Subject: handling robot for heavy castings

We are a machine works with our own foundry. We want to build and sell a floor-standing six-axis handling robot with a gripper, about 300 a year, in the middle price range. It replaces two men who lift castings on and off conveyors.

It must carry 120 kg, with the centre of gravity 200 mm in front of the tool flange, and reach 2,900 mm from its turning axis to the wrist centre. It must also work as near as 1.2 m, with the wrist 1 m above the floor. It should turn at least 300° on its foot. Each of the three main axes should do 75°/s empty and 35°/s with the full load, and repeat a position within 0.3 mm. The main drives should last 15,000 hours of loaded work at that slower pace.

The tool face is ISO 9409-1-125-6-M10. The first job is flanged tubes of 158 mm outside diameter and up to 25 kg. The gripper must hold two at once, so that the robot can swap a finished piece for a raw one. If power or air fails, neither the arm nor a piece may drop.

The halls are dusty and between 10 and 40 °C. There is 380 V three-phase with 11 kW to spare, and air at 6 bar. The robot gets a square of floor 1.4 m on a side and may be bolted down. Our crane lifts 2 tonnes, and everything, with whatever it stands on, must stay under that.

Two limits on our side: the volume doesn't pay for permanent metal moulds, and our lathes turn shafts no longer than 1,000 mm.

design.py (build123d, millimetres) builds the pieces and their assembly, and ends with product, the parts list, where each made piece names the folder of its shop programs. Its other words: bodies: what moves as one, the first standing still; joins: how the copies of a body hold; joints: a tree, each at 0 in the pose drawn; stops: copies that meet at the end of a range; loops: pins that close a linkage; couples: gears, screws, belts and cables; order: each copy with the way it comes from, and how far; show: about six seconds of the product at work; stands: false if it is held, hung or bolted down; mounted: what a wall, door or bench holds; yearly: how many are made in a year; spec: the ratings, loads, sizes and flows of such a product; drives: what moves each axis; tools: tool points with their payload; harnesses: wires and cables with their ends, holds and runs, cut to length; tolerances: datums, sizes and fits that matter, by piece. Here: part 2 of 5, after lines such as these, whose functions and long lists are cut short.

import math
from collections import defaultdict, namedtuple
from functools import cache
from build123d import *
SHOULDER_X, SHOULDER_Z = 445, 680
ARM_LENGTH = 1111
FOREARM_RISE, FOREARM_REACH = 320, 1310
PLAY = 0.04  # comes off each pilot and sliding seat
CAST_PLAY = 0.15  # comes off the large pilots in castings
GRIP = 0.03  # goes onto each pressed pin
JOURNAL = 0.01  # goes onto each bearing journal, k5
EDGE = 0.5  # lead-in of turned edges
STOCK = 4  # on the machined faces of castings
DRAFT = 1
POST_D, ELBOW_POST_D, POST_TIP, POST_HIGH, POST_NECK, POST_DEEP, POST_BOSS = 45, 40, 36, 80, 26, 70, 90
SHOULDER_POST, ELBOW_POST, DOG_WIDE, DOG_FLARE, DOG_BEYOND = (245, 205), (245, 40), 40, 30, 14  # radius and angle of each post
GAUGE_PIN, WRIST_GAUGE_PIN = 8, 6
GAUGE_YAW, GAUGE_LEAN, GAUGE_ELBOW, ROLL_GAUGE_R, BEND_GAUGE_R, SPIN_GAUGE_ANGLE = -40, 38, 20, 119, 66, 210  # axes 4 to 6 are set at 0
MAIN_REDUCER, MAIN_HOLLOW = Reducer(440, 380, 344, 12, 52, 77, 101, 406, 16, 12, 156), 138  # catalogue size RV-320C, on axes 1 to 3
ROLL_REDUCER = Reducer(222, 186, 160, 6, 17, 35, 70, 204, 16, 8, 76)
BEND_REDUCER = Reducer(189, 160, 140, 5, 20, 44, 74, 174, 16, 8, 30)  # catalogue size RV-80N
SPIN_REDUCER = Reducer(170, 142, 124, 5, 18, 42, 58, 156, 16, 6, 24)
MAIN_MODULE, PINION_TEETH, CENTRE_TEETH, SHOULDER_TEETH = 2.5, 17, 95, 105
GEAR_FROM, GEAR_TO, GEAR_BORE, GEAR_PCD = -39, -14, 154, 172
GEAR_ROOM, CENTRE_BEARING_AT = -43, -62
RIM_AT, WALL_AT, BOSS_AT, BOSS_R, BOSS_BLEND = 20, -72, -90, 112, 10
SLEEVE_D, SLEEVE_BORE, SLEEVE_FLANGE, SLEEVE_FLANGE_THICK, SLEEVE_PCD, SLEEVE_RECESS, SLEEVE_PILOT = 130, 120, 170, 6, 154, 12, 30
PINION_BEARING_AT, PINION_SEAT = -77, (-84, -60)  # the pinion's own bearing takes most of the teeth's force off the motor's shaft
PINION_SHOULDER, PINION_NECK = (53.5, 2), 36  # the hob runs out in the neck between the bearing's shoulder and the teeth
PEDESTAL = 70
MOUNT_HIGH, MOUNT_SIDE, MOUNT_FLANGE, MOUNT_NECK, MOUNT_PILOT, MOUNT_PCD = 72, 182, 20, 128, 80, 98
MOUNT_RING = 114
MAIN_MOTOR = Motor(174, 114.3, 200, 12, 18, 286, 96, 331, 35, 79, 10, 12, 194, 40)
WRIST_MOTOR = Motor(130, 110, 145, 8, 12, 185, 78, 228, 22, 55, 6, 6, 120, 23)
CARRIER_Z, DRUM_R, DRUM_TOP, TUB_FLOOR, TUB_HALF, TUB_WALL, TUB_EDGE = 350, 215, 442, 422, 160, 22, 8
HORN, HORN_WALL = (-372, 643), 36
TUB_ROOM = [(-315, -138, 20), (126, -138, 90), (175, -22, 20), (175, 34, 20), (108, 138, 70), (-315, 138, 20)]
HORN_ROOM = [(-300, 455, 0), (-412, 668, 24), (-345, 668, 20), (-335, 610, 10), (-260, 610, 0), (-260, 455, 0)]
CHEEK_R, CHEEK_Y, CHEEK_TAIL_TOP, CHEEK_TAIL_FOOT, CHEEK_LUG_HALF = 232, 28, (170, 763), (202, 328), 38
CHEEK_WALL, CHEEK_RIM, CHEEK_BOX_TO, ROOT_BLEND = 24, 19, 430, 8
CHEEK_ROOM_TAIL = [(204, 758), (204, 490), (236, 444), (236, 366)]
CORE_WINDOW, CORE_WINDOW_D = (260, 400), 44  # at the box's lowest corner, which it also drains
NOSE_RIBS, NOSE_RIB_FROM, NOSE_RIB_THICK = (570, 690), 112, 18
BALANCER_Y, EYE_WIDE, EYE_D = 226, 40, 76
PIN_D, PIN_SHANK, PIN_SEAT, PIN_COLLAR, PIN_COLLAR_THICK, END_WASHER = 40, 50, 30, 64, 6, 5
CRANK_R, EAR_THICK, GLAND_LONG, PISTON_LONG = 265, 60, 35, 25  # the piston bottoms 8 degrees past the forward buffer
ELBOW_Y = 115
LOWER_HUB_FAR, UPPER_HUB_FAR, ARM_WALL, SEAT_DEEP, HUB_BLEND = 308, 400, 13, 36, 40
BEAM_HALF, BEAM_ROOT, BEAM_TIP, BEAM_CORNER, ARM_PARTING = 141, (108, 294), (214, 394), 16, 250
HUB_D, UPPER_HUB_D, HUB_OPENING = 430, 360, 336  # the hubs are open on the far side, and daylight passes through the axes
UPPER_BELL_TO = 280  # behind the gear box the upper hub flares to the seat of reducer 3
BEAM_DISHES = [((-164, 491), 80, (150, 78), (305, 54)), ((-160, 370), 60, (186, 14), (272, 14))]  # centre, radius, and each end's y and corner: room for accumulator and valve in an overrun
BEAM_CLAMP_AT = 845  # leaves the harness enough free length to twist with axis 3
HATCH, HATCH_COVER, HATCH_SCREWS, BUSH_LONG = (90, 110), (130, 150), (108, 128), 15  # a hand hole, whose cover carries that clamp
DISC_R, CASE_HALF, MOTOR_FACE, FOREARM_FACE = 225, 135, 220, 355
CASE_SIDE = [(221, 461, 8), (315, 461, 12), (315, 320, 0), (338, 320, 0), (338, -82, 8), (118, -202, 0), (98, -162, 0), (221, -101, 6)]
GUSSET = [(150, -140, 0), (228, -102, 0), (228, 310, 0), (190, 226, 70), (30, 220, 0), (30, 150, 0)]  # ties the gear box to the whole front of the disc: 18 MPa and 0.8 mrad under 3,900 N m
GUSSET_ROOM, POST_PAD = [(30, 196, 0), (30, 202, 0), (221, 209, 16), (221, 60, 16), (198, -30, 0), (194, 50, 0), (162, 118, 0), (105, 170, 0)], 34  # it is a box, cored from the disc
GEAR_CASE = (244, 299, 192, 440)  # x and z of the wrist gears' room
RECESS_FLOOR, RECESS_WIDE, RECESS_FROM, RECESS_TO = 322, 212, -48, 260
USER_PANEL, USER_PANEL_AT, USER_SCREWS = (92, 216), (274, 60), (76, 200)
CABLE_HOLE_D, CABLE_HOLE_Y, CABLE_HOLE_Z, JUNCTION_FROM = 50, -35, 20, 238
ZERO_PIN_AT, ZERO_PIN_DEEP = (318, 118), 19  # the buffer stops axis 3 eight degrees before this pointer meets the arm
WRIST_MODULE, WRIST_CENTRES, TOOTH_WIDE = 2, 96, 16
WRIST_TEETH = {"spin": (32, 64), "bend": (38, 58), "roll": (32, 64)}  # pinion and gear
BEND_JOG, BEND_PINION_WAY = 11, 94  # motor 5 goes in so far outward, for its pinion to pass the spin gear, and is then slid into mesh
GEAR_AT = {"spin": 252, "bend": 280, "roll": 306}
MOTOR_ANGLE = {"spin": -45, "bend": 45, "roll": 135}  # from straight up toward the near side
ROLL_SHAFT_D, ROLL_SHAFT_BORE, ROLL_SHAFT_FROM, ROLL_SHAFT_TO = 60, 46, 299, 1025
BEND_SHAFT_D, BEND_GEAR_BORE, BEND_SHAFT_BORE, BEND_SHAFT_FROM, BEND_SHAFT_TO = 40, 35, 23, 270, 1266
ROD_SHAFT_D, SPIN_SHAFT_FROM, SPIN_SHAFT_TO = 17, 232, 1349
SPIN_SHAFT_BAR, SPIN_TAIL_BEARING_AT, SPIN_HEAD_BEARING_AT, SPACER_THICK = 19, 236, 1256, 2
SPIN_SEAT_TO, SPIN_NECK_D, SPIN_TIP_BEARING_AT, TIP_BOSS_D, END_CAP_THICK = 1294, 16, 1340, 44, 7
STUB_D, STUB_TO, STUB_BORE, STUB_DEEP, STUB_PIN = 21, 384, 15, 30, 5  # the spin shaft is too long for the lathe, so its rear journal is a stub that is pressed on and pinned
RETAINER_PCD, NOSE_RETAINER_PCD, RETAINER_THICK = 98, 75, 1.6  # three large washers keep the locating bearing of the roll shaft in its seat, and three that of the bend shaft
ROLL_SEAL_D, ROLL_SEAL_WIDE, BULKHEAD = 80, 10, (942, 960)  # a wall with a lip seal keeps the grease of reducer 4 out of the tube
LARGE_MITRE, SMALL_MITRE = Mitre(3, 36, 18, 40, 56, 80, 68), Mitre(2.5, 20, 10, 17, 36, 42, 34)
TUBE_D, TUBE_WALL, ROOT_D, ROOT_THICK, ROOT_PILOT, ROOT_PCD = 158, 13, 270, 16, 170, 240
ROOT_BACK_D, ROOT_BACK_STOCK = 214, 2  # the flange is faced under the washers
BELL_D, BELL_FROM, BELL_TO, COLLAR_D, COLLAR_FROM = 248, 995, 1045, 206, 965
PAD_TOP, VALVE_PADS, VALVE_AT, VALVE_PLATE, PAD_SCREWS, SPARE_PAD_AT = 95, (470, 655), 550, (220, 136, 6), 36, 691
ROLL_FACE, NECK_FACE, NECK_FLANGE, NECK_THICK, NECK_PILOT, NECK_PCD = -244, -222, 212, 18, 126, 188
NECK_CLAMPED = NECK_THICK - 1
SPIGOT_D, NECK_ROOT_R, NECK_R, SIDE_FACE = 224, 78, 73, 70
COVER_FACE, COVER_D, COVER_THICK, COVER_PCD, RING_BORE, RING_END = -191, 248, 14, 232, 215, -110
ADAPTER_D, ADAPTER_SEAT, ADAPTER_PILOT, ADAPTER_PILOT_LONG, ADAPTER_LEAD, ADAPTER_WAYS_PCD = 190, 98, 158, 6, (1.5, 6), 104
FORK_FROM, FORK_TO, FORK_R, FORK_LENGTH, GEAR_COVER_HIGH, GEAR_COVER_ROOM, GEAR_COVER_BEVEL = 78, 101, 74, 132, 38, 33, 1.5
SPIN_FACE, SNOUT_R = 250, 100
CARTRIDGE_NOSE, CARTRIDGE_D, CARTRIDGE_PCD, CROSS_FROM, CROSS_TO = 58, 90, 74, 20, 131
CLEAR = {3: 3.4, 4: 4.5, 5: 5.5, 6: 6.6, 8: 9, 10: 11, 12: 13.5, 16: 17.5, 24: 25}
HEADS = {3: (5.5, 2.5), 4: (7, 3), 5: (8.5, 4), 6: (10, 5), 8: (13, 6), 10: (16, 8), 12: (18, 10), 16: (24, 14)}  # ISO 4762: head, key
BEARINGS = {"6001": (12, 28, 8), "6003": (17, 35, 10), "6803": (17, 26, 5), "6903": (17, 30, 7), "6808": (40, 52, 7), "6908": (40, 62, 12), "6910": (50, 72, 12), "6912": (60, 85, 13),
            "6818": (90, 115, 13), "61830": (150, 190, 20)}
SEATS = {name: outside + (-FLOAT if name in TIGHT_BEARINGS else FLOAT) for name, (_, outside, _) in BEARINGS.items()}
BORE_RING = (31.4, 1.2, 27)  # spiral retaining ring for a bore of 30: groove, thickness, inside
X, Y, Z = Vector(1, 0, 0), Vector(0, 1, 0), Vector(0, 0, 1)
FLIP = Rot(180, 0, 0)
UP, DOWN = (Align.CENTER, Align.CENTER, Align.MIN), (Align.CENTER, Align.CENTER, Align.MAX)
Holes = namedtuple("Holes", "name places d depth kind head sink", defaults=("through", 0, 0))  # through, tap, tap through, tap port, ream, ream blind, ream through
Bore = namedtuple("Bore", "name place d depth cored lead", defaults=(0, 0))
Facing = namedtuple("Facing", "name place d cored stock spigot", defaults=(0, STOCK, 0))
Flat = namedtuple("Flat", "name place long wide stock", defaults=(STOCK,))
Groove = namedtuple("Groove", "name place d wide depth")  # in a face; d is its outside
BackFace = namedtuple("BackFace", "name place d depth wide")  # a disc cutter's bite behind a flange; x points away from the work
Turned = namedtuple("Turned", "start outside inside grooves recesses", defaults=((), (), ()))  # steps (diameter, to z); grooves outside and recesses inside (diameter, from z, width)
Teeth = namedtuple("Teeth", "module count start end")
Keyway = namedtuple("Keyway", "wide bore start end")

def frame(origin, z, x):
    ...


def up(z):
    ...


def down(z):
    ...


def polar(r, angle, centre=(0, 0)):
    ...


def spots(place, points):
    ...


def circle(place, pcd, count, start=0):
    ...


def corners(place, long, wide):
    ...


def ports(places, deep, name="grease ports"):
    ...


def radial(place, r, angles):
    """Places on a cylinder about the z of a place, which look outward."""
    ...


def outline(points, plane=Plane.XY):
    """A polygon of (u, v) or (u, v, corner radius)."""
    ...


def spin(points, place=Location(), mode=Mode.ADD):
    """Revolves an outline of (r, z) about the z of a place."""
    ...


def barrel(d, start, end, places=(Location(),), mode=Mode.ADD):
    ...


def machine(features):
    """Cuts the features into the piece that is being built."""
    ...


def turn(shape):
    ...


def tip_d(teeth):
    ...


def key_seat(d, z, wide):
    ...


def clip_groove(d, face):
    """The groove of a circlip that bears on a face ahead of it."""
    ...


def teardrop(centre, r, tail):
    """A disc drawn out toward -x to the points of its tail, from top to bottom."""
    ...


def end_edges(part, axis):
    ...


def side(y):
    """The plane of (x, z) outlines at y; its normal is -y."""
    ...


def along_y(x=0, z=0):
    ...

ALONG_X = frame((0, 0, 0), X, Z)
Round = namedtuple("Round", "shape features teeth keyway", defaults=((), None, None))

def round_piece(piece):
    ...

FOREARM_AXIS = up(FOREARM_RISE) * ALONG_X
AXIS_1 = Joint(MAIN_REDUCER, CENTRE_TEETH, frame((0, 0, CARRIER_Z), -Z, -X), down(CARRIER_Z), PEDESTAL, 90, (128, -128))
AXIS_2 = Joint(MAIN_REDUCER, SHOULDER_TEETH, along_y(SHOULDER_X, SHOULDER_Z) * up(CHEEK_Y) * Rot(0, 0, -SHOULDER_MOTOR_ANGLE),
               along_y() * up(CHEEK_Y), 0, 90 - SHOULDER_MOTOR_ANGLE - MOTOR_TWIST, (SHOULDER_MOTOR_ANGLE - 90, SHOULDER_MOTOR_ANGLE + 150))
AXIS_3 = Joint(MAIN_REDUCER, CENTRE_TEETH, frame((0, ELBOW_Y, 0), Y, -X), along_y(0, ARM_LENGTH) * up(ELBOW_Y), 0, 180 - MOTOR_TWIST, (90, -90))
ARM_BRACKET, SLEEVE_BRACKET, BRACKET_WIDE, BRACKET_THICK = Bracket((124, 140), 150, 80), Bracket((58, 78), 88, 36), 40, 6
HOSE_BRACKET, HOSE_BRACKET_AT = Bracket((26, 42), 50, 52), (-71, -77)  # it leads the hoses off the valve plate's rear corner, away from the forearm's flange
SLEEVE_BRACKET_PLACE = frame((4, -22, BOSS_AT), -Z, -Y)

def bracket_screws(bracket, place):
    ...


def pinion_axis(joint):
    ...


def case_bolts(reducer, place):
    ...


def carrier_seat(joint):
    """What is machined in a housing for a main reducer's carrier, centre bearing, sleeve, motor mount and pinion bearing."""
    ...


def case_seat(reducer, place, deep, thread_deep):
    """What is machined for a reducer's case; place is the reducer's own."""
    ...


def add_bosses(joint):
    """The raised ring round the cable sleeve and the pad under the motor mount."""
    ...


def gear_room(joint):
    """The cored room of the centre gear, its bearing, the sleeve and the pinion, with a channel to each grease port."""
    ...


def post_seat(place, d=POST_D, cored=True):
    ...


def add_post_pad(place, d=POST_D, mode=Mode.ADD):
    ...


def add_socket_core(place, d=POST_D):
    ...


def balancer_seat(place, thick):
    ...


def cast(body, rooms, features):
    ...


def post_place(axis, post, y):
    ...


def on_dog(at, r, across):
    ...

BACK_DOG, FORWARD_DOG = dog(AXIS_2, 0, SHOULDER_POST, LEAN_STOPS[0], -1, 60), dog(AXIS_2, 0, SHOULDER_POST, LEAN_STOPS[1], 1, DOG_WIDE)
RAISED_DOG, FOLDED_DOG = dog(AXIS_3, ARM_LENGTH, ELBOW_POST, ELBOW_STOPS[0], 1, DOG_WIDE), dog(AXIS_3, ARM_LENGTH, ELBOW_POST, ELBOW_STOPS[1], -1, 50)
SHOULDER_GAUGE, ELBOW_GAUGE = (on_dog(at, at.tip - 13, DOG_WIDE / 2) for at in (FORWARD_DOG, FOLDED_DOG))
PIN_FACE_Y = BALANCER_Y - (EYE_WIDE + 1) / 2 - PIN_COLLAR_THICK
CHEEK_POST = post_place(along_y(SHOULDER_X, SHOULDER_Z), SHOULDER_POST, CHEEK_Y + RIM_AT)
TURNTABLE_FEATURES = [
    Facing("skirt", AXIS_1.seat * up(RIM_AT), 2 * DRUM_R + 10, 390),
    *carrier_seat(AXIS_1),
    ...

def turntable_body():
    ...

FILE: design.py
@cache
def turntable_rooms():
    lip = MAIN_REDUCER.carrier / 2 + 8
    with BuildPart() as bosses:
        add_bosses(AXIS_1)
    with BuildPart() as skirt:
        spin([(0, 50), (DRUM_R - 14, 50), (DRUM_R - 16, -58, ROOT_BLEND), (lip + 1, -58, ROOT_BLEND), (lip, 8), (0, 8)], AXIS_1.seat)
        barrel(96, WALL_AT, 8, [pinion_axis(AXIS_1)], Mode.SUBTRACT)
    with BuildPart() as hollow:  # the cheek is a closed box from the tub to axis 2; its core stands in the groove that is open toward the arm
        room = teardrop((SHOULDER_X, SHOULDER_Z), CHEEK_R - CHEEK_RIM, CHEEK_ROOM_TAIL)
        extrude(side(CHEEK_Y + RIM_AT - CHEEK_WALL) * room, RIM_AT - WALL_AT - 2 * CHEEK_WALL)
        fillet(hollow.edges().filter_by(Axis.Y).filter_by_position(Axis.X, 0, CHEEK_ROOM_TAIL[-1][0] + 1), CHEEK_WALL)
        barrel(2 * lip - 2, WALL_AT, RIM_AT, [AXIS_2.seat], Mode.SUBTRACT)
        barrel(POST_BOSS, WALL_AT - RIM_AT, 0, [CHEEK_POST], Mode.SUBTRACT)
        fillet(end_edges(hollow, Axis.Y), ROOT_BLEND)
        barrel(CORE_WINDOW_D, 0, CHEEK_Y + 50, [along_y(*CORE_WINDOW)])
        with BuildSketch(side(CHEEK_Y + 50)):
            with Locations((SHOULDER_X, SHOULDER_Z)):
                Circle(CHEEK_R - CHEEK_RIM)
            with Locations((CHEEK_BOX_TO, SHOULDER_Z)):
                Rectangle(2 * CHEEK_R, 2 * CHEEK_R, align=(Align.MAX, Align.CENTER), mode=Mode.SUBTRACT)
        extrude(amount=CHEEK_Y + 50)
        barrel(MAIN_REDUCER.body + 12, 8, 50, [AXIS_2.seat])
        barrel(2 * lip, WALL_AT, 8, [AXIS_2.seat], Mode.SUBTRACT)
        barrel(116, WALL_AT, 8, [pinion_axis(AXIS_2)], Mode.SUBTRACT)
        with Locations((SHOULDER_X, 0, SHOULDER_Z + CHEEK_R)):
            Box(40, 44, CHEEK_R - lip + 4, align=DOWN, mode=Mode.SUBTRACT)
    with BuildPart() as horn:
        extrude(outline(HORN_ROOM, side(TUB_HALF - HORN_WALL)), 2 * TUB_HALF - HORN_WALL - TUB_WALL - 2)
        fillet(end_edges(horn, Axis.Y), 2 * ROOT_BLEND)
    with BuildPart() as part:
        extrude(outline(TUB_ROOM, Plane.XY.offset(TUB_FLOOR)), 380)
        fillet(part.faces().sort_by(Axis.Z)[0].edges(), 8)
        with Locations(*[(NOSE_RIB_FROM, 0, z) for z in NOSE_RIBS]):  # they hand the cheek's sideways moment to both walls of the tub
            Box(DRUM_R, 2 * TUB_HALF, NOSE_RIB_THICK, align=(Align.MIN, Align.CENTER, Align.CENTER), mode=Mode.SUBTRACT)
        fillet(part.edges(Select.NEW).filter_by_position(Axis.X, NOSE_RIB_FROM + 1, DRUM_R), ROOT_BLEND)
        add(horn.part)
        add(bosses.part, mode=Mode.SUBTRACT)
        add(gear_room(AXIS_1))
        add(skirt.part)
        add(hollow.part)
        add(gear_room(AXIS_2))
        add_socket_core(CHEEK_POST)
    return part.part


def make_turntable():
    return cast(turntable_body(), turntable_rooms(), TURNTABLE_FEATURES)


# ================================================================ lower arm
EAR_FACE = along_y(-CRANK_R) * up(PIN_FACE_Y)
ARM_BRACKET_PLACE = frame((18, LOWER_HUB_FAR + BRACKET_THICK, 110), -Y, X)
BEAM_CRANK = math.atan2(BEAM_TIP[1] - BEAM_ROOT[1], ARM_LENGTH)
HATCH_PLACE = Pos(-8, BEAM_ROOT[1]) * Rot(-math.degrees(BEAM_CRANK), 0, 0) * along_y(0, BEAM_CLAMP_AT)
HATCH_FEATURES = [Holes("clamp screw", [Pos(-22, 0) * FLIP], 6, BRACKET_THICK, "tap through")]
ARM_FEATURES = [
    *case_seat(MAIN_REDUCER, AXIS_2.case, SEAT_DEEP + 2, 23),
    *case_seat(MAIN_REDUCER, AXIS_3.case, SEAT_DEEP + 2, 23),
    *balancer_seat(EAR_FACE, EAR_THICK),
    Holes("bracket screws", bracket_screws(ARM_BRACKET, ARM_BRACKET_PLACE * down(BRACKET_THICK)), 6, ARM_WALL + 3, "tap through"),
    Holes("cover screws", corners(HATCH_PLACE, *HATCH_SCREWS), 6, ARM_WALL + 1, "tap through"),
    Holes("gauge hole of axis 2", [along_y(*SHOULDER_GAUGE) * down(CHEEK_Y + MAIN_REDUCER.seat + 2)], GAUGE_PIN, 14, "ream blind"),
    Holes("gauge hole of axis 3", [along_y(*ELBOW_GAUGE) * up(ARM_PARTING)], GAUGE_PIN, ARM_PARTING - ELBOW_Y - MAIN_REDUCER.seat, "ream through"),
    Holes("lifting thread", [along_y(*on_dog(FORWARD_DOG, FORWARD_DOG.tip, DOG_WIDE / 2)) * up(ARM_PARTING - 22) * Rot(0, 0, -FORWARD_DOG.flank) * ALONG_X], 16, 28, "tap"),
]


def beam_faces(z):
    return [a + (b - a) * z / ARM_LENGTH for a, b in zip(BEAM_ROOT, BEAM_TIP)]


def beam_section(z, wall=0):
    """The box beam is cranked outward; its front and back lean in from the parting."""
    near, far = beam_faces(z)
    half, lean, corner = BEAM_HALF - wall, math.tan(math.radians(DRAFT)), BEAM_CORNER - wall * 0.7
    right = [(half - lean * (ARM_PARTING - near - wall), near + wall, corner), (half, ARM_PARTING, 0), (half - lean * (far - wall - ARM_PARTING), far - wall, corner)]
    return outline(right + [(-x, y, r) for x, y, r in right[::-1]], Plane.XY.offset(z))


def cut_dishes(wall=0):
    for centre, r, (near, near_corner), (far, far_corner) in BEAM_DISHES:
        spin([(0, near - wall), (r + wall, near - wall, near_corner + wall), (r + wall + 2, ARM_PARTING), (r + wall, far + wall, far_corner + wall), (0, far + wall)],
             along_y(*centre) * Rot(0, 0, 180), Mode.SUBTRACT)


def add_hub_blends(z, r, to_parting=False):
    """Where the beam's front and back run into a hub."""
    toward = -1 if z else 1
    near, far = beam_faces(z + toward * math.sqrt(r ** 2 - BEAM_HALF ** 2))

    def section(way, y):
        less = abs(y - ARM_PARTING) * math.tan(math.radians(DRAFT))
        angle = math.degrees(math.acos((BEAM_HALF - less) / (r - less)))
        x, rise = polar(r - less, angle)
        points = [(x - 1, rise + 20, 0), (x, rise, HUB_BLEND), (*polar(r - less - 1, angle - 6), 0), (x - 6, rise - 8, 0)]
        return outline([(way * u, z + toward * v, corner) for u, v, corner in points], side(y))

    for way in (1, -1):
        loft([section(way, y) for y in (near + BEAM_CORNER, ARM_PARTING, far - BEAM_CORNER)[:2 if to_parting else 3]], ruled=True)


def hub_face(joint):
    return (joint.case * up(joint.reducer.seat)).position.Y


def ear_outline(y, more=0):
    return side(y) * (Rot(0, 0, 180) * teardrop((CRANK_R, 0), EYE_D / 2 + 4 + more, [(190, 90 + more), (190, -90 - more)]))


@cache
def lower_arm_body():
    lean = math.tan(math.radians(DRAFT))
    with BuildPart() as part:
        loft([beam_section(120), beam_section(ARM_LENGTH - 90)], ruled=True)
        cut_dishes()
        for joint, z, d, far in ((AXIS_2, 0, HUB_D, LOWER_HUB_FAR), (AXIS_3, ARM_LENGTH, UPPER_HUB_D, UPPER_HUB_FAR)):
            near = hub_face(joint) - STOCK
            widest, drum = (size / 2 + lean * (ARM_PARTING - near) for size in (HUB_D, d))
            bell = [(drum - lean * (UPPER_BELL_TO - ARM_PARTING), UPPER_BELL_TO, 12)] * (d < HUB_D)
            spin([(0, near), (HUB_D / 2, near), (widest, ARM_PARTING), *bell, (drum - lean * (far - ARM_PARTING), far, 6), (0, far)], along_y(0, z))
            add_hub_blends(z, drum)
            if bell:
                add_hub_blends(z, widest, to_parting=True)
        extrude(ear_outline(PIN_FACE_Y - 2), EAR_THICK - 2, taper=DRAFT)
        spin([(0, -6), (PIN_COLLAR / 2 + 4, -6), (PIN_COLLAR / 2 + 3, STOCK), (0, STOCK)], EAR_FACE)
        for joint, at in ((AXIS_2, BACK_DOG), (AXIS_2, FORWARD_DOG), (AXIS_3, RAISED_DOG), (AXIS_3, FOLDED_DOG)):
            shape = [(*on_dog(at, r, across), corner) for r, across, corner in ((at.root, 0, 0), (at.tip, 0, 5), (at.tip, at.wide, 5), (at.root - 14, at.wide + DOG_FLARE, 0))]
            extrude(outline(shape, side(ARM_PARTING)), ARM_PARTING - hub_face(joint) - 2, taper=DRAFT)
    return part.part


@cache
def lower_arm_rooms():
    with BuildPart() as part:
        loft([beam_section(130, ARM_WALL), beam_section(ARM_LENGTH - 95, ARM_WALL)], ruled=True)
        cut_dishes(ARM_WALL)
        r, bore, opening = HUB_D / 2 - ARM_WALL, MAIN_REDUCER.body / 2 - STOCK, HUB_OPENING / 2
        lipped, flared = [(r, LOWER_HUB_FAR - ARM_WALL, 8), (opening, LOWER_HUB_FAR - ARM_WALL)], [(r, ARM_PARTING - 7, 6), (opening, UPPER_BELL_TO - 7, 20)]
        for joint, z, wall, far in ((AXIS_2, 0, lipped, LOWER_HUB_FAR), (AXIS_3, ARM_LENGTH, flared, UPPER_HUB_FAR)):
            near = hub_face(joint)
            barrel(HUB_D + 4, near, near + SEAT_DEEP, [along_y(0, z)], Mode.SUBTRACT)
            spin([(0, near - 40), (bore, near - 40), (bore, near + SEAT_DEEP), (r, near + SEAT_DEEP), *wall, (opening, far + 40), (0, far + 40)], along_y(0, z))
        with BuildSketch(Plane(Pos(HATCH_PLACE.position) * along_y() * up(-30))):
            RectangleRounded(*HATCH, 30)
        extrude(amount=60, taper=DRAFT)
    return part.part


def make_lower_arm():
    return cast(lower_arm_body(), lower_arm_rooms(), ARM_FEATURES)


def make_hatch_cover():
    with BuildPart() as part:
        with BuildSketch():
            RectangleRounded(*HATCH_COVER, 12)
            with GridLocations(*HATCH_SCREWS, 2, 2):
                Circle(CLEAR[6] / 2, mode=Mode.SUBTRACT)
        extrude(amount=BRACKET_THICK)
        machine(HATCH_FEATURES)
    return part.part


def bracket_clamp(bracket):
    """Where the clamp's screw goes into the leg's outer face."""
    return frame((0, 0, bracket.leg - 40), -X, Z) if bracket is ARM_BRACKET else frame((0, -12, bracket.leg - 12), -X, Y)


def bracket_thread(bracket):
    return [Holes("clamp screw", [bracket_clamp(bracket)], 6, BRACKET_THICK, "tap through")]


def harness_bracket(bracket):
    t, foot = BRACKET_THICK, bracket.foot
    with BuildPart() as part:
        extrude(outline([(0, 0, 2 * t), (foot, 0), (foot, t), (t, t, t), (t, bracket.leg), (0, bracket.leg)], Plane.XZ), BRACKET_WIDE / 2, both=True)
        barrel(CLEAR[6], 0, t, bracket_screws(bracket, Location()), Mode.SUBTRACT)
        machine(bracket_thread(bracket))
    return part.part


def make_arm_bracket():
    return harness_bracket(ARM_BRACKET)


def make_sleeve_bracket():
    return harness_bracket(SLEEVE_BRACKET)


def make_hose_bracket():
    return harness_bracket(HOSE_BRACKET)


# A class 12.9 M16 through the pin, tightened to 305 N m, draws its collar onto the casting with 120 kN, four fifths of its proof load.
# The collar lifts at 1,540 N m; the balancer bends the pin with 890 in a fast, warm reach and with 1,040 when its relief valve opens.
PIN_END = PIN_COLLAR_THICK + EYE_WIDE + 1
BALANCER_PIN = Round(Turned(-PIN_SEAT, [(PIN_SHANK + GRIP, 0), (PIN_COLLAR, PIN_COLLAR_THICK), (PIN_D, PIN_END)]), [Holes("screw way", [up(PIN_END)], CLEAR[16], PIN_SEAT + PIN_END)])


def make_balancer_pin():
    return round_piece(BALANCER_PIN)


# ================================================================ elbow housing
WRIST_MOTOR_AXES = {axis: FOREARM_AXIS * Pos(*polar(WRIST_CENTRES, angle)) for axis, angle in MOTOR_ANGLE.items()}
BEND_MOTOR_ASIDE = Vector(*polar(BEND_JOG, MOTOR_ANGLE["bend"]))
WRIST_MOTOR_FACES = [at * down(MOTOR_FACE) for at in WRIST_MOTOR_AXES.values()]
USER_PANEL_PLACE = frame((USER_PANEL_AT[0], -CASE_HALF, USER_PANEL_AT[1]), -Y, X)
ZERO_PIN = along_y(*ZERO_PIN_AT) * up(CASE_HALF)
CABLE_HOLE = Pos(0, CABLE_HOLE_Y, CABLE_HOLE_Z) * ALONG_X
DISC_POST = post_place(along_y(), ELBOW_POST, CASE_HALF)
ROLL_BEARING_AT, ROLL_POCKET_END = FOREARM_FACE - 16, GEAR_AT["roll"] + TOOTH_WIDE + 3
ELBOW_FEATURES = [
    *carrier_seat(AXIS_3),
    Facing("forearm face", FOREARM_AXIS * up(FOREARM_FACE), ROOT_D + 8, ROOT_PILOT - 2 * STOCK),
    Bore("forearm pilot", FOREARM_AXIS * up(FOREARM_FACE), ROOT_PILOT, FOREARM_FACE - ROLL_BEARING_AT + 2, ROOT_PILOT - 2 * STOCK, 1),
    Holes("forearm screws", circle(FOREARM_AXIS * up(FOREARM_FACE), ROOT_PCD, 12), 10, 20, "tap"),
    Holes("forearm dowels", circle(FOREARM_AXIS * up(FOREARM_FACE), ROOT_PCD, 2, 15), 10, 12, "ream blind"),
    Bore("spin shaft bearing seat", FOREARM_AXIS * up(GEAR_CASE[0]), SEATS["6903"], GEAR_CASE[0] - SPIN_SHAFT_FROM + 1.5, 0, 1),
    *post_seat(DISC_POST, ELBOW_POST_D),
    Holes("gauge hole", [Rot(0, -GAUGE_ELBOW, 0) * along_y(ELBOW_GAUGE[0], ELBOW_GAUGE[1] - ARM_LENGTH) * up(CASE_HALF)], GAUGE_PIN, 12, "ream blind"),
    *[Flat("motor pad", at, WRIST_MOTOR.side + 16, WRIST_MOTOR.side + 16, 6) for at in WRIST_MOTOR_FACES],
    *[Bore("motor O-ring seat", at, WRIST_MOTOR.pilot + 6, 1.6, 74) for at in WRIST_MOTOR_FACES],
    *[Bore("motor pilot", at * up(-1.6), WRIST_MOTOR.pilot, 5, 74, EDGE) for at in WRIST_MOTOR_FACES],
    Holes("motor screws", [p for at in WRIST_MOTOR_FACES for p in circle(at, WRIST_MOTOR.pcd, 4, 45)], 8, 15, "tap"),
    Holes("panel screws", corners(USER_PANEL_PLACE, *USER_SCREWS), 6, 11, "tap"),
    Holes("bracket screws", bracket_screws(SLEEVE_BRACKET, AXIS_3.seat * SLEEVE_BRACKET_PLACE), 6, 14, "tap"),
    Holes("zero pin", [ZERO_PIN], 16, ZERO_PIN_DEEP, "ream blind"),
    ports(spots(along_y(sum(GEAR_CASE[:2]) / 2, FOREARM_RISE) * up(CASE_HALF), [(0, -100), (0, 110)]), 24, "gear case ports"),
]

@cache
def elbow_housing_body():
    with BuildPart() as part:
        extrude(outline(CASE_SIDE, side(CASE_HALF)), 2 * CASE_HALF, taper=DRAFT)
        fillet(part.faces().sort_by(Axis.Y)[0].edges(), 3)
        with BuildSketch(Plane.YZ.offset(RECESS_FLOOR)):
            with Locations((0, (RECESS_FROM + RECESS_TO) / 2)):
                RectangleRounded(RECESS_WIDE, RECESS_TO - RECESS_FROM, 12)
        extrude(amount=30, taper=-5, mode=Mode.SUBTRACT)
        barrel(ROOT_D - 2, 300, FOREARM_FACE + STOCK, [FOREARM_AXIS])
        with BuildSketch(*[Plane(at * up(-10)) for at in WRIST_MOTOR_FACES]):
            RectangleRounded(WRIST_MOTOR.side - 2, WRIST_MOTOR.side - 2, 6)
        extrude(amount=10 + STOCK)
        spin([(0, RIM_AT), (DISC_R + 1, RIM_AT), (DISC_R - 1, WALL_AT, 6), (0, WALL_AT)], AXIS_3.seat)
        extrude(outline(GUSSET, side(CASE_HALF)), RIM_AT - WALL_AT - 7, taper=DRAFT)
        spin([(0, 300), (47, 300), (46, ROLL_POCKET_END + 9, 6), (0, ROLL_POCKET_END + 9)], WRIST_MOTOR_AXES["roll"])  # 9 of wall round the roll pinion
        add_bosses(AXIS_3)
        add_post_pad(DISC_POST, ELBOW_POST_D)
    return part.part


@cache
def elbow_housing_rooms():
    rear, front, low, high = GEAR_CASE
    lip, inner = MAIN_REDUCER.carrier / 2 + 8, CASE_HALF - 17
    with BuildPart() as part:
        spin([(0, 50), (DISC_R - 17, 50), (DISC_R - 19, GEAR_ROOM - 8, 6), (lip + 1, GEAR_ROOM - 8, 6), (lip, 8), (0, 8)], AXIS_3.seat)
        barrel(100, WALL_AT, 8, [pinion_axis(AXIS_3)], Mode.SUBTRACT)
        extrude(outline(GUSSET_ROOM, side(CASE_HALF - POST_PAD)), RIM_AT - GEAR_ROOM + 4 - POST_PAD)
        barrel(POST_BOSS, WALL_AT - RIM_AT, 0, [DISC_POST], Mode.SUBTRACT)
        add_post_pad(DISC_POST, ELBOW_POST_D, Mode.SUBTRACT)
        add_socket_core(DISC_POST, ELBOW_POST_D)
        add(gear_room(AXIS_3))
        extrude(outline([(rear, low, 8), (front, low, 8), (front, high, 8), (rear, high, 8)], side(0)), inner - 6, both=True)
        barrel(ROOT_PILOT - 2 * STOCK, front - 10, FOREARM_FACE + 40, [FOREARM_AXIS])
        barrel(76, MOTOR_FACE - 30, rear + 10, WRIST_MOTOR_AXES.values())
        barrel(BEND_PINION_WAY, MOTOR_FACE - 30, front, [WRIST_MOTOR_AXES["bend"] * Pos(BEND_MOTOR_ASIDE / 2)])
        barrel(74, rear + 10, ROLL_POCKET_END, [WRIST_MOTOR_AXES["roll"]])
        extrude(outline([(JUNCTION_FROM, -108, 8), (304, -72, 8), (304, 172, 8), (JUNCTION_FROM, 172, 8)], side(0)), inner, both=True)  # junction room
        with BuildSketch(Plane(USER_PANEL_PLACE * up(30))):
            RectangleRounded(56, 206, 16)
        extrude(amount=-60)
        barrel(CABLE_HOLE_D, MOTOR_FACE - 30, rear + 10, [CABLE_HOLE])
    return part.part


def make_elbow_housing():
    return cast(elbow_housing_body(), elbow_housing_rooms(), ELBOW_FEATURES)


# ================================================================ input stages of axes 1 to 3
MOUNT_FEATURES = [
    Flat("motor face", up(MOUNT_HIGH), MOUNT_SIDE + 16, MOUNT_SIDE + 16, 3),
    Bore("motor O-ring seat", up(MOUNT_HIGH), 120, 1.6, 60),
    Bore("motor pilot", up(MOUNT_HIGH - 1.6), MAIN_MOTOR.pilot, 5, 60, EDGE),
    Bore("pinion way", up(MOUNT_HIGH - 6.6), BEARINGS["6910"][1] + 1, MOUNT_HIGH + 3, 60),
    Holes("mount screws", circle(up(MOUNT_HIGH - 6.6), MOUNT_PCD, 4, 45), CLEAR[8], MOUNT_HIGH - 3, "through", 14, 10.4),
    Holes("motor screws", circle(up(MOUNT_HIGH), MAIN_MOTOR.pcd, 4, 45), 12, MOUNT_FLANGE, "tap through"),
    Holes("side threads", [p * Pos(0, 45) for p in radial(up(MOUNT_HIGH - MOUNT_FLANGE / 2), MOUNT_SIDE / 2, (90, -90))], 8, 14, "tap"),
    Facing("pilot end", down(-5), MOUNT_PILOT + 14, 60, 3),
    Facing("foot", down(0), MOUNT_NECK + 8, 0, 5, MOUNT_PILOT - PLAY),
    Groove("O-ring groove", down(0), MOUNT_RING + 4, 3, 1.6),  # outside the mount screws
]


@cache
def motor_mount_body():
    under = MOUNT_HIGH - MOUNT_FLANGE
    with BuildPart() as part:
        with BuildSketch(Plane(down(MOUNT_HIGH + 3))) as flange:
            Rectangle(MOUNT_SIDE, MOUNT_SIDE)
            chamfer(flange.vertices(), 14)
        extrude(amount=MOUNT_FLANGE + 3, taper=DRAFT)
        r = MOUNT_NECK / 2
        spin([(0, -8), (MOUNT_PILOT / 2 + 2, -8), (MOUNT_PILOT / 2 + 3, -3), (r, -3), (r + 2, under, 8), (r + 14, under), (r + 14, under + 5), (0, under + 5)])
    return part.part


@cache
def motor_mount_rooms():
    with BuildPart() as part:
        barrel(62, -30, MOUNT_HIGH + 30)
    return part.part


def make_motor_mount():
    return cast(motor_mount_body(), motor_mount_rooms(), MOUNT_FEATURES)


def centre_gear(count):
    teeth = Teeth(MAIN_MODULE, count, GEAR_FROM, GEAR_TO)
    screws = Holes("hub screws", circle(down(GEAR_FROM), GEAR_PCD, 6), CLEAR[6], GEAR_TO - GEAR_FROM, "through", 11, 9)
    return Round(Turned(GEAR_FROM, [(tip_d(teeth), GEAR_TO)], [(GEAR_BORE, GEAR_TO)]), [screws], teeth)


def pinion(motor, teeth, shank, seat):
    """z runs from the motor's flange along its shaft; the end screw's head bears at seat."""
    end = max(teeth.end, seat)
    outside = [(shank, teeth.start), (tip_d(teeth), teeth.end)] + [(shank, end)] * (end > teeth.end)
    inside = [(motor.shaft, motor.reach), (CLEAR[motor.end_screw], seat)] + [(HEADS[motor.end_screw][0] + 2, end)] * (end > seat)
    return Round(Turned(12, outside, inside), (), teeth, Keyway(motor.key, motor.shaft, 12, 12 + 1.5 * motor.shaft))


def main_pinion(lift):
    """It has a journal behind its teeth, for a bearing between a shoulder and a circlip."""
    flange, (bore, _, wide) = BOSS_AT - lift - MOUNT_HIGH, BEARINGS["6910"]
    teeth, at = Teeth(MAIN_MODULE, PINION_TEETH, GEAR_FROM - 2 - flange, GEAR_TO + 1 - flange), PINION_BEARING_AT - flange
    plain, neck = pinion(MAIN_MOTOR, teeth, PINION_SHOULDER[0], MAIN_MOTOR.reach + 50), at + wide + PINION_SHOULDER[1]
    steps = [(bore - 0.4, at - 7), (bore + JOURNAL, at + wide), (PINION_SHOULDER[0], neck), (tip_d(teeth), teeth.end)]
    return plain._replace(shape=plain.shape._replace(outside=steps, grooves=[clip_groove(bore, at), (PINION_NECK, neck, teeth.start - neck)]))


def wrist_pinion(axis):
    start = GEAR_AT[axis] - MOTOR_FACE - 1
    return pinion(WRIST_MOTOR, Teeth(WRIST_MODULE, WRIST_TEETH[axis][0], start, start + TOOTH_WIDE + 2), 38, WRIST_MOTOR.reach + 8)


SLEEVE_SEAT = MAIN_REDUCER.length - SLEEVE_RECESS
SLEEVE_END = SLEEVE_SEAT + SLEEVE_FLANGE_THICK
SLEEVE_RINGS = [(SLEEVE_D - 5, BOSS_AT + 12), (MAIN_HOLLOW - 5, SLEEVE_SEAT - SLEEVE_PILOT / 2)]  # bore and place: one O-ring seals in the housing, one in the carrier
CABLE_SLEEVE = Round(Turned(BOSS_AT, [(SLEEVE_D - 0.2, SLEEVE_SEAT - SLEEVE_PILOT), (MAIN_HOLLOW - 0.2, SLEEVE_SEAT), (SLEEVE_FLANGE, SLEEVE_END)], [(SLEEVE_BORE, SLEEVE_END)],
                            [(d, z - 2, 4) for d, z in SLEEVE_RINGS]),
                     [Holes("flange screws", circle(up(SLEEVE_END), SLEEVE_PCD, 4), CLEAR[6], SLEEVE_FLANGE_THICK)])
CENTRE_GEAR, SHOULDER_GEAR = centre_gear(CENTRE_TEETH), centre_gear(SHOULDER_TEETH)
MAIN_PINION, LONG_PINION = main_pinion(0), main_pinion(PEDESTAL)
ROLL_PINION, BEND_PINION, SPIN_PINION = wrist_pinion("roll"), wrist_pinion("bend"), wrist_pinion("spin")


def make_centre_gear():
    return round_piece(CENTRE_GEAR)


def make_shoulder_gear():
    return round_piece(SHOULDER_GEAR)


def make_main_pinion():
    return round_piece(MAIN_PINION)


def make_long_pinion():
    return round_piece(LONG_PINION)


def make_cable_sleeve():
    return round_piece(CABLE_SLEEVE)


# ================================================================ forearm and its shafts: z runs along it from axis 3, x is up
ROLL_CASE = down(FOREARM_REACH + ROLL_FACE)
ROLL_SEAT = FOREARM_REACH + ROLL_FACE - ROLL_REDUCER.seat
ROLL_PILOT_DEEP = 37
PAD_PLACES = [frame((PAD_TOP, 0, z), X, Z) for z in VALVE_PADS]
SPARE_PAD = frame((PAD_TOP, 0, SPARE_PAD_AT), X, Z)
FOREARM_FEATURES = [
    Facing("pilot end", down(ROLL_BEARING_AT), ROOT_PILOT + 16, 76),
    Facing("root face", down(FOREARM_FACE), ROOT_D + 16, 0, FOREARM_FACE - ROLL_BEARING_AT, ROOT_PILOT - CAST_PLAY),
    Bore("roll shaft bearing seat", down(ROLL_BEARING_AT), SEATS["6912"], BEARINGS["6912"][2], 76, 1),
    Holes("retainer screws", circle(down(ROLL_BEARING_AT), RETAINER_PCD, 3, 75), 6, 12, "tap"),
    Holes("root screws", circle(down(FOREARM_FACE), ROOT_PCD, 12), CLEAR[10], ROOT_THICK),
    Holes("root dowels", circle(down(FOREARM_FACE), ROOT_PCD, 2, -15), 10, ROOT_THICK, "ream through"),
    Facing("flange back", up(FOREARM_FACE + ROOT_THICK), ROOT_D + 8, 0, ROOT_BACK_STOCK, ROOT_BACK_D),
    Facing("bell rim", up(BELL_TO), BELL_D + 20, 176),
    Bore("reducer recess", up(BELL_TO), ROLL_REDUCER.flange + 2, BELL_TO - ROLL_SEAT, 176),
    Bore("reducer pilot", up(ROLL_SEAT), ROLL_REDUCER.body, ROLL_PILOT_DEEP, 176, 1),
    Holes("case screws", case_bolts(ROLL_REDUCER, up(ROLL_SEAT)), 8, 20, "tap"),
    Bore("seal seat", up(BULKHEAD[1]), ROLL_SEAL_D, ROLL_SEAL_WIDE + 1, ROLL_SEAL_D - 2 * STOCK, 1),
    ports(radial(up(COLLAR_FROM + 13), COLLAR_D / 2, (-35, -145)), 30),  # on the far side
    Holes("gauge hole", [Pos(-ROLL_GAUGE_R, 0, BELL_TO)], WRIST_GAUGE_PIN, 12, "ream blind"),
    *[Flat("valve pad", at, 50, 76, 3) for at in (*PAD_PLACES, SPARE_PAD)],
    Holes("valve plate screws", [p for at in PAD_PLACES for p in spots(at, [(0, -PAD_SCREWS / 2), (0, PAD_SCREWS / 2)])], 6, 13, "tap"),
    Holes("spare pad screws", spots(SPARE_PAD, [(6, -PAD_SCREWS / 2), (6, PAD_SCREWS / 2)]), 6, 13, "tap"),
]


@cache
def forearm_body():
    r, rear, root = TUBE_D / 2, ROLL_BEARING_AT - STOCK, FOREARM_FACE + ROOT_THICK + ROOT_BACK_STOCK
    with BuildPart() as part:
        spin([(0, rear), (ROOT_PILOT / 2 + STOCK, rear), (ROOT_PILOT / 2 + STOCK, FOREARM_FACE - 5), (ROOT_D / 2, FOREARM_FACE - 3), (ROOT_D / 2, root, 3),
              (100, root, 6), (98, root + 18, 6), (r, root + 24, 14), (r, COLLAR_FROM - 8, 14), (COLLAR_D / 2, COLLAR_FROM, 8), (COLLAR_D / 2, BELL_FROM - 5, 4),
              (BELL_D / 2, BELL_FROM, 6), (BELL_D / 2, BELL_TO + 3), (0, BELL_TO + STOCK)])
        for z, long, top in (*[(z, 36, PAD_TOP + 3) for z in VALVE_PADS], (SPARE_PAD_AT, 44, PAD_TOP + 3), (COLLAR_FROM - 24, 56, PAD_TOP - 6)):
            with BuildSketch(Plane(frame((60, 0, z), X, Z))):
                RectangleRounded(long, 60 if top > PAD_TOP else 48, 8)
            extrude(amount=top - 60, taper=3)
        with BuildSketch(Plane(frame((-110, 0, BELL_FROM + 24), -X, Z))):  # zero lug of axis 4
            RectangleRounded(40, 26, 5)
        extrude(amount=22, taper=3)
    return part.part


@cache
def forearm_rooms():
    r, wall, hole, (rear, front) = TUBE_D / 2 - TUBE_WALL, FOREARM_FACE + 12, ROLL_SEAL_D / 2 - STOCK, BULKHEAD
    with BuildPart() as part:
        spin([(0, FOREARM_FACE - 70), (39, FOREARM_FACE - 70), (39, wall), (r, wall + 2, 10), (r, rear, 6), (hole, rear), (hole, front), (r, front, 6),
              (ROLL_REDUCER.body / 2 - STOCK, COLLAR_FROM + 14, 6), (ROLL_REDUCER.body / 2 - STOCK, BELL_TO + 70), (0, BELL_TO + 70)])
    return part.part


def make_forearm():
    return cast(forearm_body(), forearm_rooms(), FOREARM_FEATURES)


def wrist_gear(axis, bore, key, hub, start, front):
    teeth = Teeth(WRIST_MODULE, WRIST_TEETH[axis][1], GEAR_AT[axis], GEAR_AT[axis] + TOOTH_WIDE)
    outside = [(hub, teeth.start)] * (start < teeth.start) + [(tip_d(teeth), teeth.end), *front]
    end = outside[-1][1]
    return Round(Turned(start, outside, [(bore, end)]), (), teeth, Keyway(key, bore, start, end))


def set_screw_hole(hub, bore, z):
    return Holes("set screw", [frame((0, hub / 2, z), Y, X)], 6, (hub - bore) / 2 + 1, "tap through")


ROLL_GEAR = wrist_gear("roll", ROLL_SHAFT_D, 18, 78, GEAR_AT["roll"], [(78, ROLL_BEARING_AT - 1.5), (64, ROLL_BEARING_AT)])
BEND_GEAR = wrist_gear("bend", BEND_GEAR_BORE, 6, 58, GEAR_AT["bend"] - 4, [])
SPIN_GEAR = wrist_gear("spin", ROD_SHAFT_D, 5, 27, SPIN_TAIL_BEARING_AT + BEARINGS["6903"][2] + SPACER_THICK, [])
REAR_BEARING_END = ROLL_SHAFT_FROM + BEARINGS["6808"][2]
ROLL_SHAFT = Round(Turned(ROLL_SHAFT_FROM, [(ROLL_SHAFT_D + JOURNAL, ROLL_BEARING_AT + BEARINGS["6912"][2]), (ROLL_SHAFT_D + 4, BULKHEAD[0] + 2), (ROLL_SHAFT_D - PLAY, ROLL_SHAFT_TO)],
                          [(SEATS["6808"], REAR_BEARING_END + 1), (ROLL_SHAFT_BORE, ROLL_SHAFT_TO)], [clip_groove(ROLL_SHAFT_D, ROLL_GEAR.shape.start)]),
                   [key_seat(ROLL_SHAFT_D, GEAR_AT["roll"] + 17.5, 18), key_seat(ROLL_SHAFT_D, ROLL_SHAFT_TO - 18, 18)])
BEND_BEARING_AT = FOREARM_REACH - LARGE_MITRE.back - BEARINGS["6908"][2]
SPIN_HEAD_BEARING_END = SPIN_HEAD_BEARING_AT + BEARINGS["6903"][2]
BACKLASH_RING = FOREARM_REACH - SMALL_MITRE.back - SPIN_HEAD_BEARING_END
BEND_SHAFT = Round(Turned(BEND_SHAFT_FROM, [(BEND_GEAR_BORE - PLAY, BEND_GEAR.teeth.end), (BEND_SHAFT_D + JOURNAL, REAR_BEARING_END),
                                            (BEND_SHAFT_D + 3, BEND_BEARING_AT), (BEND_SHAFT_D + JOURNAL, BEND_SHAFT_TO)],
                          [(SEATS["6803"], BEND_SHAFT_FROM + BEARINGS["6803"][2] + 1.5), (BEND_SHAFT_BORE, SPIN_HEAD_BEARING_AT), (SEATS["6903"], BEND_SHAFT_TO)],
                          [clip_groove(BEND_GEAR_BORE, BEND_GEAR.shape.start)], [(BORE_RING[0], SPIN_HEAD_BEARING_END, BORE_RING[1] + 0.1)]),
                   [key_seat(BEND_GEAR_BORE, GEAR_AT["bend"] + 6, 6), key_seat(BEND_SHAFT_D, FOREARM_REACH - LARGE_MITRE.key_at, 12)])
SPIN_REAR_BEARING_END = BEND_SHAFT_FROM + BEARINGS["6803"][2]
STUB_PIN_AXIS = along_y(0, STUB_TO - STUB_DEEP / 2)
SPIN_SHAFT = Round(Turned(STUB_TO - STUB_DEEP, [(STUB_BORE + 2 * JOURNAL, STUB_TO), (SPIN_SHAFT_BAR, SPIN_HEAD_BEARING_AT), (ROD_SHAFT_D + JOURNAL, SPIN_SEAT_TO),
                                                (SPIN_NECK_D, SPIN_TIP_BEARING_AT), (BEARINGS["6001"][0] + JOURNAL, SPIN_SHAFT_TO)]),
                   [key_seat(ROD_SHAFT_D, FOREARM_REACH - SMALL_MITRE.key_at, 5), Holes("cross pin", [STUB_PIN_AXIS * up(STUB_D / 2)], STUB_PIN, STUB_D, "ream through")])
SPIN_STUB = Round(Turned(SPIN_SHAFT_FROM, [(ROD_SHAFT_D + JOURNAL, SPIN_REAR_BEARING_END), (SPIN_SHAFT_BAR, SPIN_REAR_BEARING_END + 5), (STUB_D, STUB_TO)],
                         [(0, STUB_TO - STUB_DEEP - 1), (STUB_BORE, STUB_TO)], [clip_groove(ROD_SHAFT_D, SPIN_TAIL_BEARING_AT)]),
                  [key_seat(ROD_SHAFT_D, GEAR_AT["spin"] + 4, 5), SPIN_SHAFT.features[1]])


def make_roll_pinion():
    return round_piece(ROLL_PINION)


def make_bend_pinion():
    return round_piece(BEND_PINION)


def make_spin_pinion():
    return round_piece(SPIN_PINION)


def make_roll_gear():
    return round_piece(ROLL_GEAR)


def make_bend_gear():
    return round_piece(BEND_GEAR)


def make_spin_gear():
    return round_piece(SPIN_GEAR)


def make_roll_shaft():
    return round_piece(ROLL_SHAFT)


def make_bend_shaft():
    return round_piece(BEND_SHAFT)


def make_spin_shaft():
    return round_piece(SPIN_SHAFT)


def make_spin_stub():
    return round_piece(SPIN_STUB)


VALVE_PLATE_PLACE = frame((PAD_TOP, 0, sum(VALVE_PADS) / 2), X, Z)
VALVE_ISLAND_PLACE = Pos(VALVE_AT - sum(VALVE_PADS) / 2, 0, VALVE_PLATE[2])
ISLAND_SCREWS = [(0, -58), (0, 58)]
HOSE_BRACKET_PLACE = frame((*HOSE_BRACKET_AT, VALVE_PLATE[2]), Z, Y - X)
VALVE_PLATE_FEATURES = [Holes("island screws", spots(VALVE_ISLAND_PLACE, ISLAND_SCREWS), 6, VALVE_PLATE[2], "tap through"),
                        Holes("bracket screws", bracket_screws(HOSE_BRACKET, HOSE_BRACKET_PLACE), 6, VALVE_PLATE[2], "tap through")]


def make_valve_plate():
    with BuildPart() as part:
        with BuildSketch():
            RectangleRounded(*VALVE_PLATE[:2], 6)
            with GridLocations(VALVE_PADS[1] - VALVE_PADS[0], PAD_SCREWS, 2, 2):
                Circle(CLEAR[6] / 2, mode=Mode.SUBTRACT)
        extrude(amount=VALVE_PLATE[2])
        machine(VALVE_PLATE_FEATURES)
    return part.part


# ================================================================ wrist
ROLL_CARRIER_SPOTS = [polar(71, 15 + 30 * k) for k in range(12)]
BEND_CARRIER_SPOTS = [polar(r, group + a) for group in (30, 150, 270) for r, a in ((60, -28), (60, -14), (60, 0), (60, 14), (60, 28), (46, -19), (46, 19))]
SPIN_CARRIER_SPOTS = [polar(49, 22.5 + 45 * k) for k in range(8)]
NOSE_D, NOSE_END, NOSE_CORE = 90, -LARGE_MITRE.back, 54
SPIGOT_FEATURES = [
    Facing("rear face", down(ROLL_FACE - 3), SPIGOT_D + 44, NOSE_CORE - 2, 3),
    Bore("carrier pilot", down(ROLL_FACE - 3), ROLL_REDUCER.carrier, 3, NOSE_CORE - 2, EDGE),
    Facing("front face", up(NECK_FACE), SPIGOT_D + 16, 0, 7, NECK_PILOT - CAST_PLAY),
    Facing("nose end", up(NOSE_END), NOSE_D + 10, NOSE_CORE - 2, 3),
    Bore("bend shaft bearing seat", up(NOSE_END), SEATS["6908"], BEARINGS["6908"][2], NOSE_CORE - 2, EDGE),
    Holes("carrier screws", spots(up(NECK_FACE), ROLL_CARRIER_SPOTS), CLEAR[8], NECK_FACE - ROLL_FACE, "through", 14, 9),
    Holes("neck screws", circle(down(ROLL_FACE - 3), NECK_PCD, 8, 22.5), 10, NECK_FACE - ROLL_FACE + 6, "tap through"),
    Holes("gauge hole", [Pos(-ROLL_GAUGE_R, 0) * down(ROLL_FACE - 3)], WRIST_GAUGE_PIN, 10, "ream through"),
    Holes("neck dowels", circle(up(NECK_FACE), NECK_PCD, 2), 8, 12, "ream blind"),
    Holes("retainer screws", circle(up(NOSE_END), NOSE_RETAINER_PCD, 3, 30), 6, 12, "tap"),
]


@cache
def wrist_spigot_body():
    rear = ROLL_FACE - 6
    with BuildPart() as part:
        spin([(0, rear), (SPIGOT_D / 2, rear), (SPIGOT_D / 2 - 1, NECK_FACE + 3), (NECK_PILOT / 2 + 3, NECK_FACE + 3), (NECK_PILOT / 2 + 2, NECK_FACE + 6),
              (NOSE_D / 2 + 3, NECK_FACE + 6, 8), (NOSE_D / 2, NOSE_END + 3), (0, NOSE_END + 3)])
        with BuildSketch(Plane.XY.offset(rear)):  # zero pointer of axis 4
            with Locations((-SPIGOT_D / 2 - 4, 0)):
                RectangleRounded(32, 22, 4)
        extrude(amount=12, taper=2)
    return part.part


@cache
def wrist_spigot_rooms():
    with BuildPart() as part:
        barrel(NOSE_CORE, ROLL_FACE - 35, NOSE_END + 30)
    return part.part


def make_wrist_spigot():
    return cast(wrist_spigot_body(), wrist_spigot_rooms(), SPIGOT_FEATURES)


BEND_CASE = along_y() * up(COVER_FACE)
BEND_SEAT = COVER_FACE + ADAPTER_SEAT
ADAPTER_FLOOR, ADAPTER_END, ADAPTER_NOSE = BEND_REDUCER.length + 2, ADAPTER_SEAT + ADAPTER_PILOT_LONG, NOSE_END - COVER_FACE
INPUT_BEARINGS_AT = [ADAPTER_NOSE - k * BEARINGS["6908"][2] for k in (2, 1)]
BEND_ADAPTER = Round(Turned(BEND_REDUCER.seat, [(ADAPTER_D, ADAPTER_SEAT), (ADAPTER_PILOT - CAST_PLAY, ADAPTER_END), (NOSE_D, ADAPTER_NOSE)],
                            [(BEND_REDUCER.body, ADAPTER_FLOOR), (BEARINGS["6908"][1] - 6, INPUT_BEARINGS_AT[0]), (SEATS["6908"], ADAPTER_NOSE)]), [
    Holes("case screws", case_bolts(BEND_REDUCER, down(BEND_REDUCER.seat)), CLEAR[8], ADAPTER_SEAT - BEND_REDUCER.seat),
    Holes("grease ways", circle(down(ADAPTER_FLOOR), ADAPTER_WAYS_PCD, 3, 30), 10, ADAPTER_END - ADAPTER_FLOOR),
    Holes("retainer screws", circle(up(ADAPTER_NOSE), NOSE_RETAINER_PCD, 3, 30), 6, 12, "tap")])


def make_bend_adapter():
    r, (deep, long) = ADAPTER_D / 2, ADAPTER_LEAD
    with BuildPart() as part:
        turn(BEND_ADAPTER.shape)
        spin([(r - deep, ADAPTER_SEAT), (r, ADAPTER_SEAT - long), (r, ADAPTER_SEAT)], mode=Mode.SUBTRACT)  # it leads the seal's lip on
        machine(BEND_ADAPTER.features)
    return part.part


def cartridge_seat(x, deep):
    face = along_y(x) * up(SIDE_FACE)
    return [Bore("cartridge bore", face, CARTRIDGE_NOSE, deep, CARTRIDGE_NOSE - 2 * STOCK, 1), Holes("cartridge screws", circle(face, CARTRIDGE_PCD, 4, 45), 6, 13, "tap")]


TIP_BOSS_AT, TIP_FACE, TIP_CORE_D = SPIN_TIP_BEARING_AT - FOREARM_REACH - 1, NECK_R + 2, BEARINGS["6001"][1] - 2 * STOCK
TIP_SEAT = ALONG_X * up(TIP_FACE)
WRIST_BODY_FEATURES = [
    Facing("neck face", ALONG_X * down(NECK_FACE), NECK_FLANGE + 16, 116),
    Bore("neck pilot", ALONG_X * down(NECK_FACE), NECK_PILOT, 8, 116, 1),
    Holes("neck screws", circle(ALONG_X * down(NECK_FACE), NECK_PCD, 8, 22.5), CLEAR[10], NECK_THICK),
    *[BackFace("washer seat", ALONG_X * down(NECK_FACE) * Rot(0, 0, 22.5 + 45 * k) * Pos(NECK_FLANGE / 2 + 8, 0), 63, NECK_CLAMPED, 5) for k in range(8)],
    Holes("neck dowels", circle(ALONG_X * down(NECK_FACE), NECK_PCD, 2), 8, NECK_THICK, "ream through"),
    Facing("reducer face", along_y() * down(BEND_SEAT), ADAPTER_D + 8, 120),
    Bore("reducer pilot", along_y() * down(BEND_SEAT), ADAPTER_PILOT, ADAPTER_PILOT_LONG + 1, 120, 1),
    Holes("case screws", case_bolts(BEND_REDUCER, along_y() * down(BEND_SEAT)), 8, 14, "tap"),
    Facing("cartridge face", along_y() * up(SIDE_FACE), 156, 48, 6),
    *cartridge_seat(0, 30),
    Facing("end cap face", TIP_SEAT, TIP_BOSS_D + 4),
    Bore("spin shaft bearing seat", TIP_SEAT, SEATS["6001"], TIP_FACE - TIP_BOSS_AT + 1, TIP_CORE_D, 1),
    Holes("gauge hole", [along_y(-BEND_GAUGE_R) * up(SIDE_FACE)], WRIST_GAUGE_PIN, 5, "ream"),
    ports(radial(ALONG_X * up(-110), NECK_R + 2, (-45, -135)), 17),  # of the mitre gears and reducer 5
]


@cache
def wrist_body_body():
    flange, seat = NECK_FACE + NECK_THICK, ADAPTER_D / 2
    with BuildPart() as part:
        spin([(0, NECK_FACE - STOCK), (NECK_FLANGE / 2, NECK_FACE - 2), (NECK_FLANGE / 2, flange, 2), (NECK_ROOT_R, flange, 6), (NECK_R - 2, -20), (0, -20)], ALONG_X)
        spin([(0, BEND_SEAT - STOCK), (seat, BEND_SEAT - 2), (seat, BEND_SEAT + 21, 3), (NECK_R + 1, BEND_SEAT + 23, 6), (NECK_R + 1, SIDE_FACE + STOCK, 20), (0, SIDE_FACE + 5)], along_y())
        for way in (1, -1):
            extrude(outline([(flange - 2, way * 66), (flange - 2, way * 100), (-128, way * 72), (-128, way * 66)]), 7, both=True, taper=3)
        spin([(0, 60), (TIP_BOSS_D / 2, 60), (TIP_BOSS_D / 2 - 1, TIP_FACE + STOCK - 1), (0, TIP_FACE + STOCK)], ALONG_X)
    return part.part


@cache
def wrist_body_rooms():
    with BuildPart() as part:
        spin([(0, NECK_FACE - 50), (59, NECK_FACE - 50), (59, -36, 4), (0, -36)], ALONG_X)
        spin([(0, BEND_SEAT - 40), (61, BEND_SEAT - 40), (61, 46, 12), (CARTRIDGE_NOSE / 2 - STOCK, 47), (CARTRIDGE_NOSE / 2 - STOCK, SIDE_FACE + 40), (0, SIDE_FACE + 40)], along_y())
        mouth = SEATS["6001"] / 2  # the boss's cast funnel leads the bearing in
        spin([(0, TIP_BOSS_AT + 4), (mouth - 3, TIP_BOSS_AT + 4), (mouth + 1, TIP_BOSS_AT), (TIP_BOSS_D / 2 - 1, TIP_BOSS_AT, 2), (TIP_BOSS_D / 2 + 3, 66), (0, 66)], ALONG_X, Mode.SUBTRACT)
        barrel(TIP_CORE_D, 0, TIP_FACE + 30, [ALONG_X])
    return part.part


def make_wrist_body():
    return cast(wrist_body_body(), wrist_body_rooms(), WRIST_BODY_FEATURES)


SPIN_CASE = ALONG_X * down(SPIN_FACE)
SNOUT_FACE = SPIN_FACE - SPIN_REDUCER.seat
FORK_FACE = along_y(FORK_LENGTH / 2) * up(FORK_TO)
GEAR_COVER_SPOTS = [polar(FORK_R - 8, a, (math.copysign(FORK_LENGTH / 2, math.cos(math.radians(a))), 0)) for a in (60, 100, 150, 210, 260, 300)] + [(0, FORK_R - 8), (0, 8 - FORK_R)]
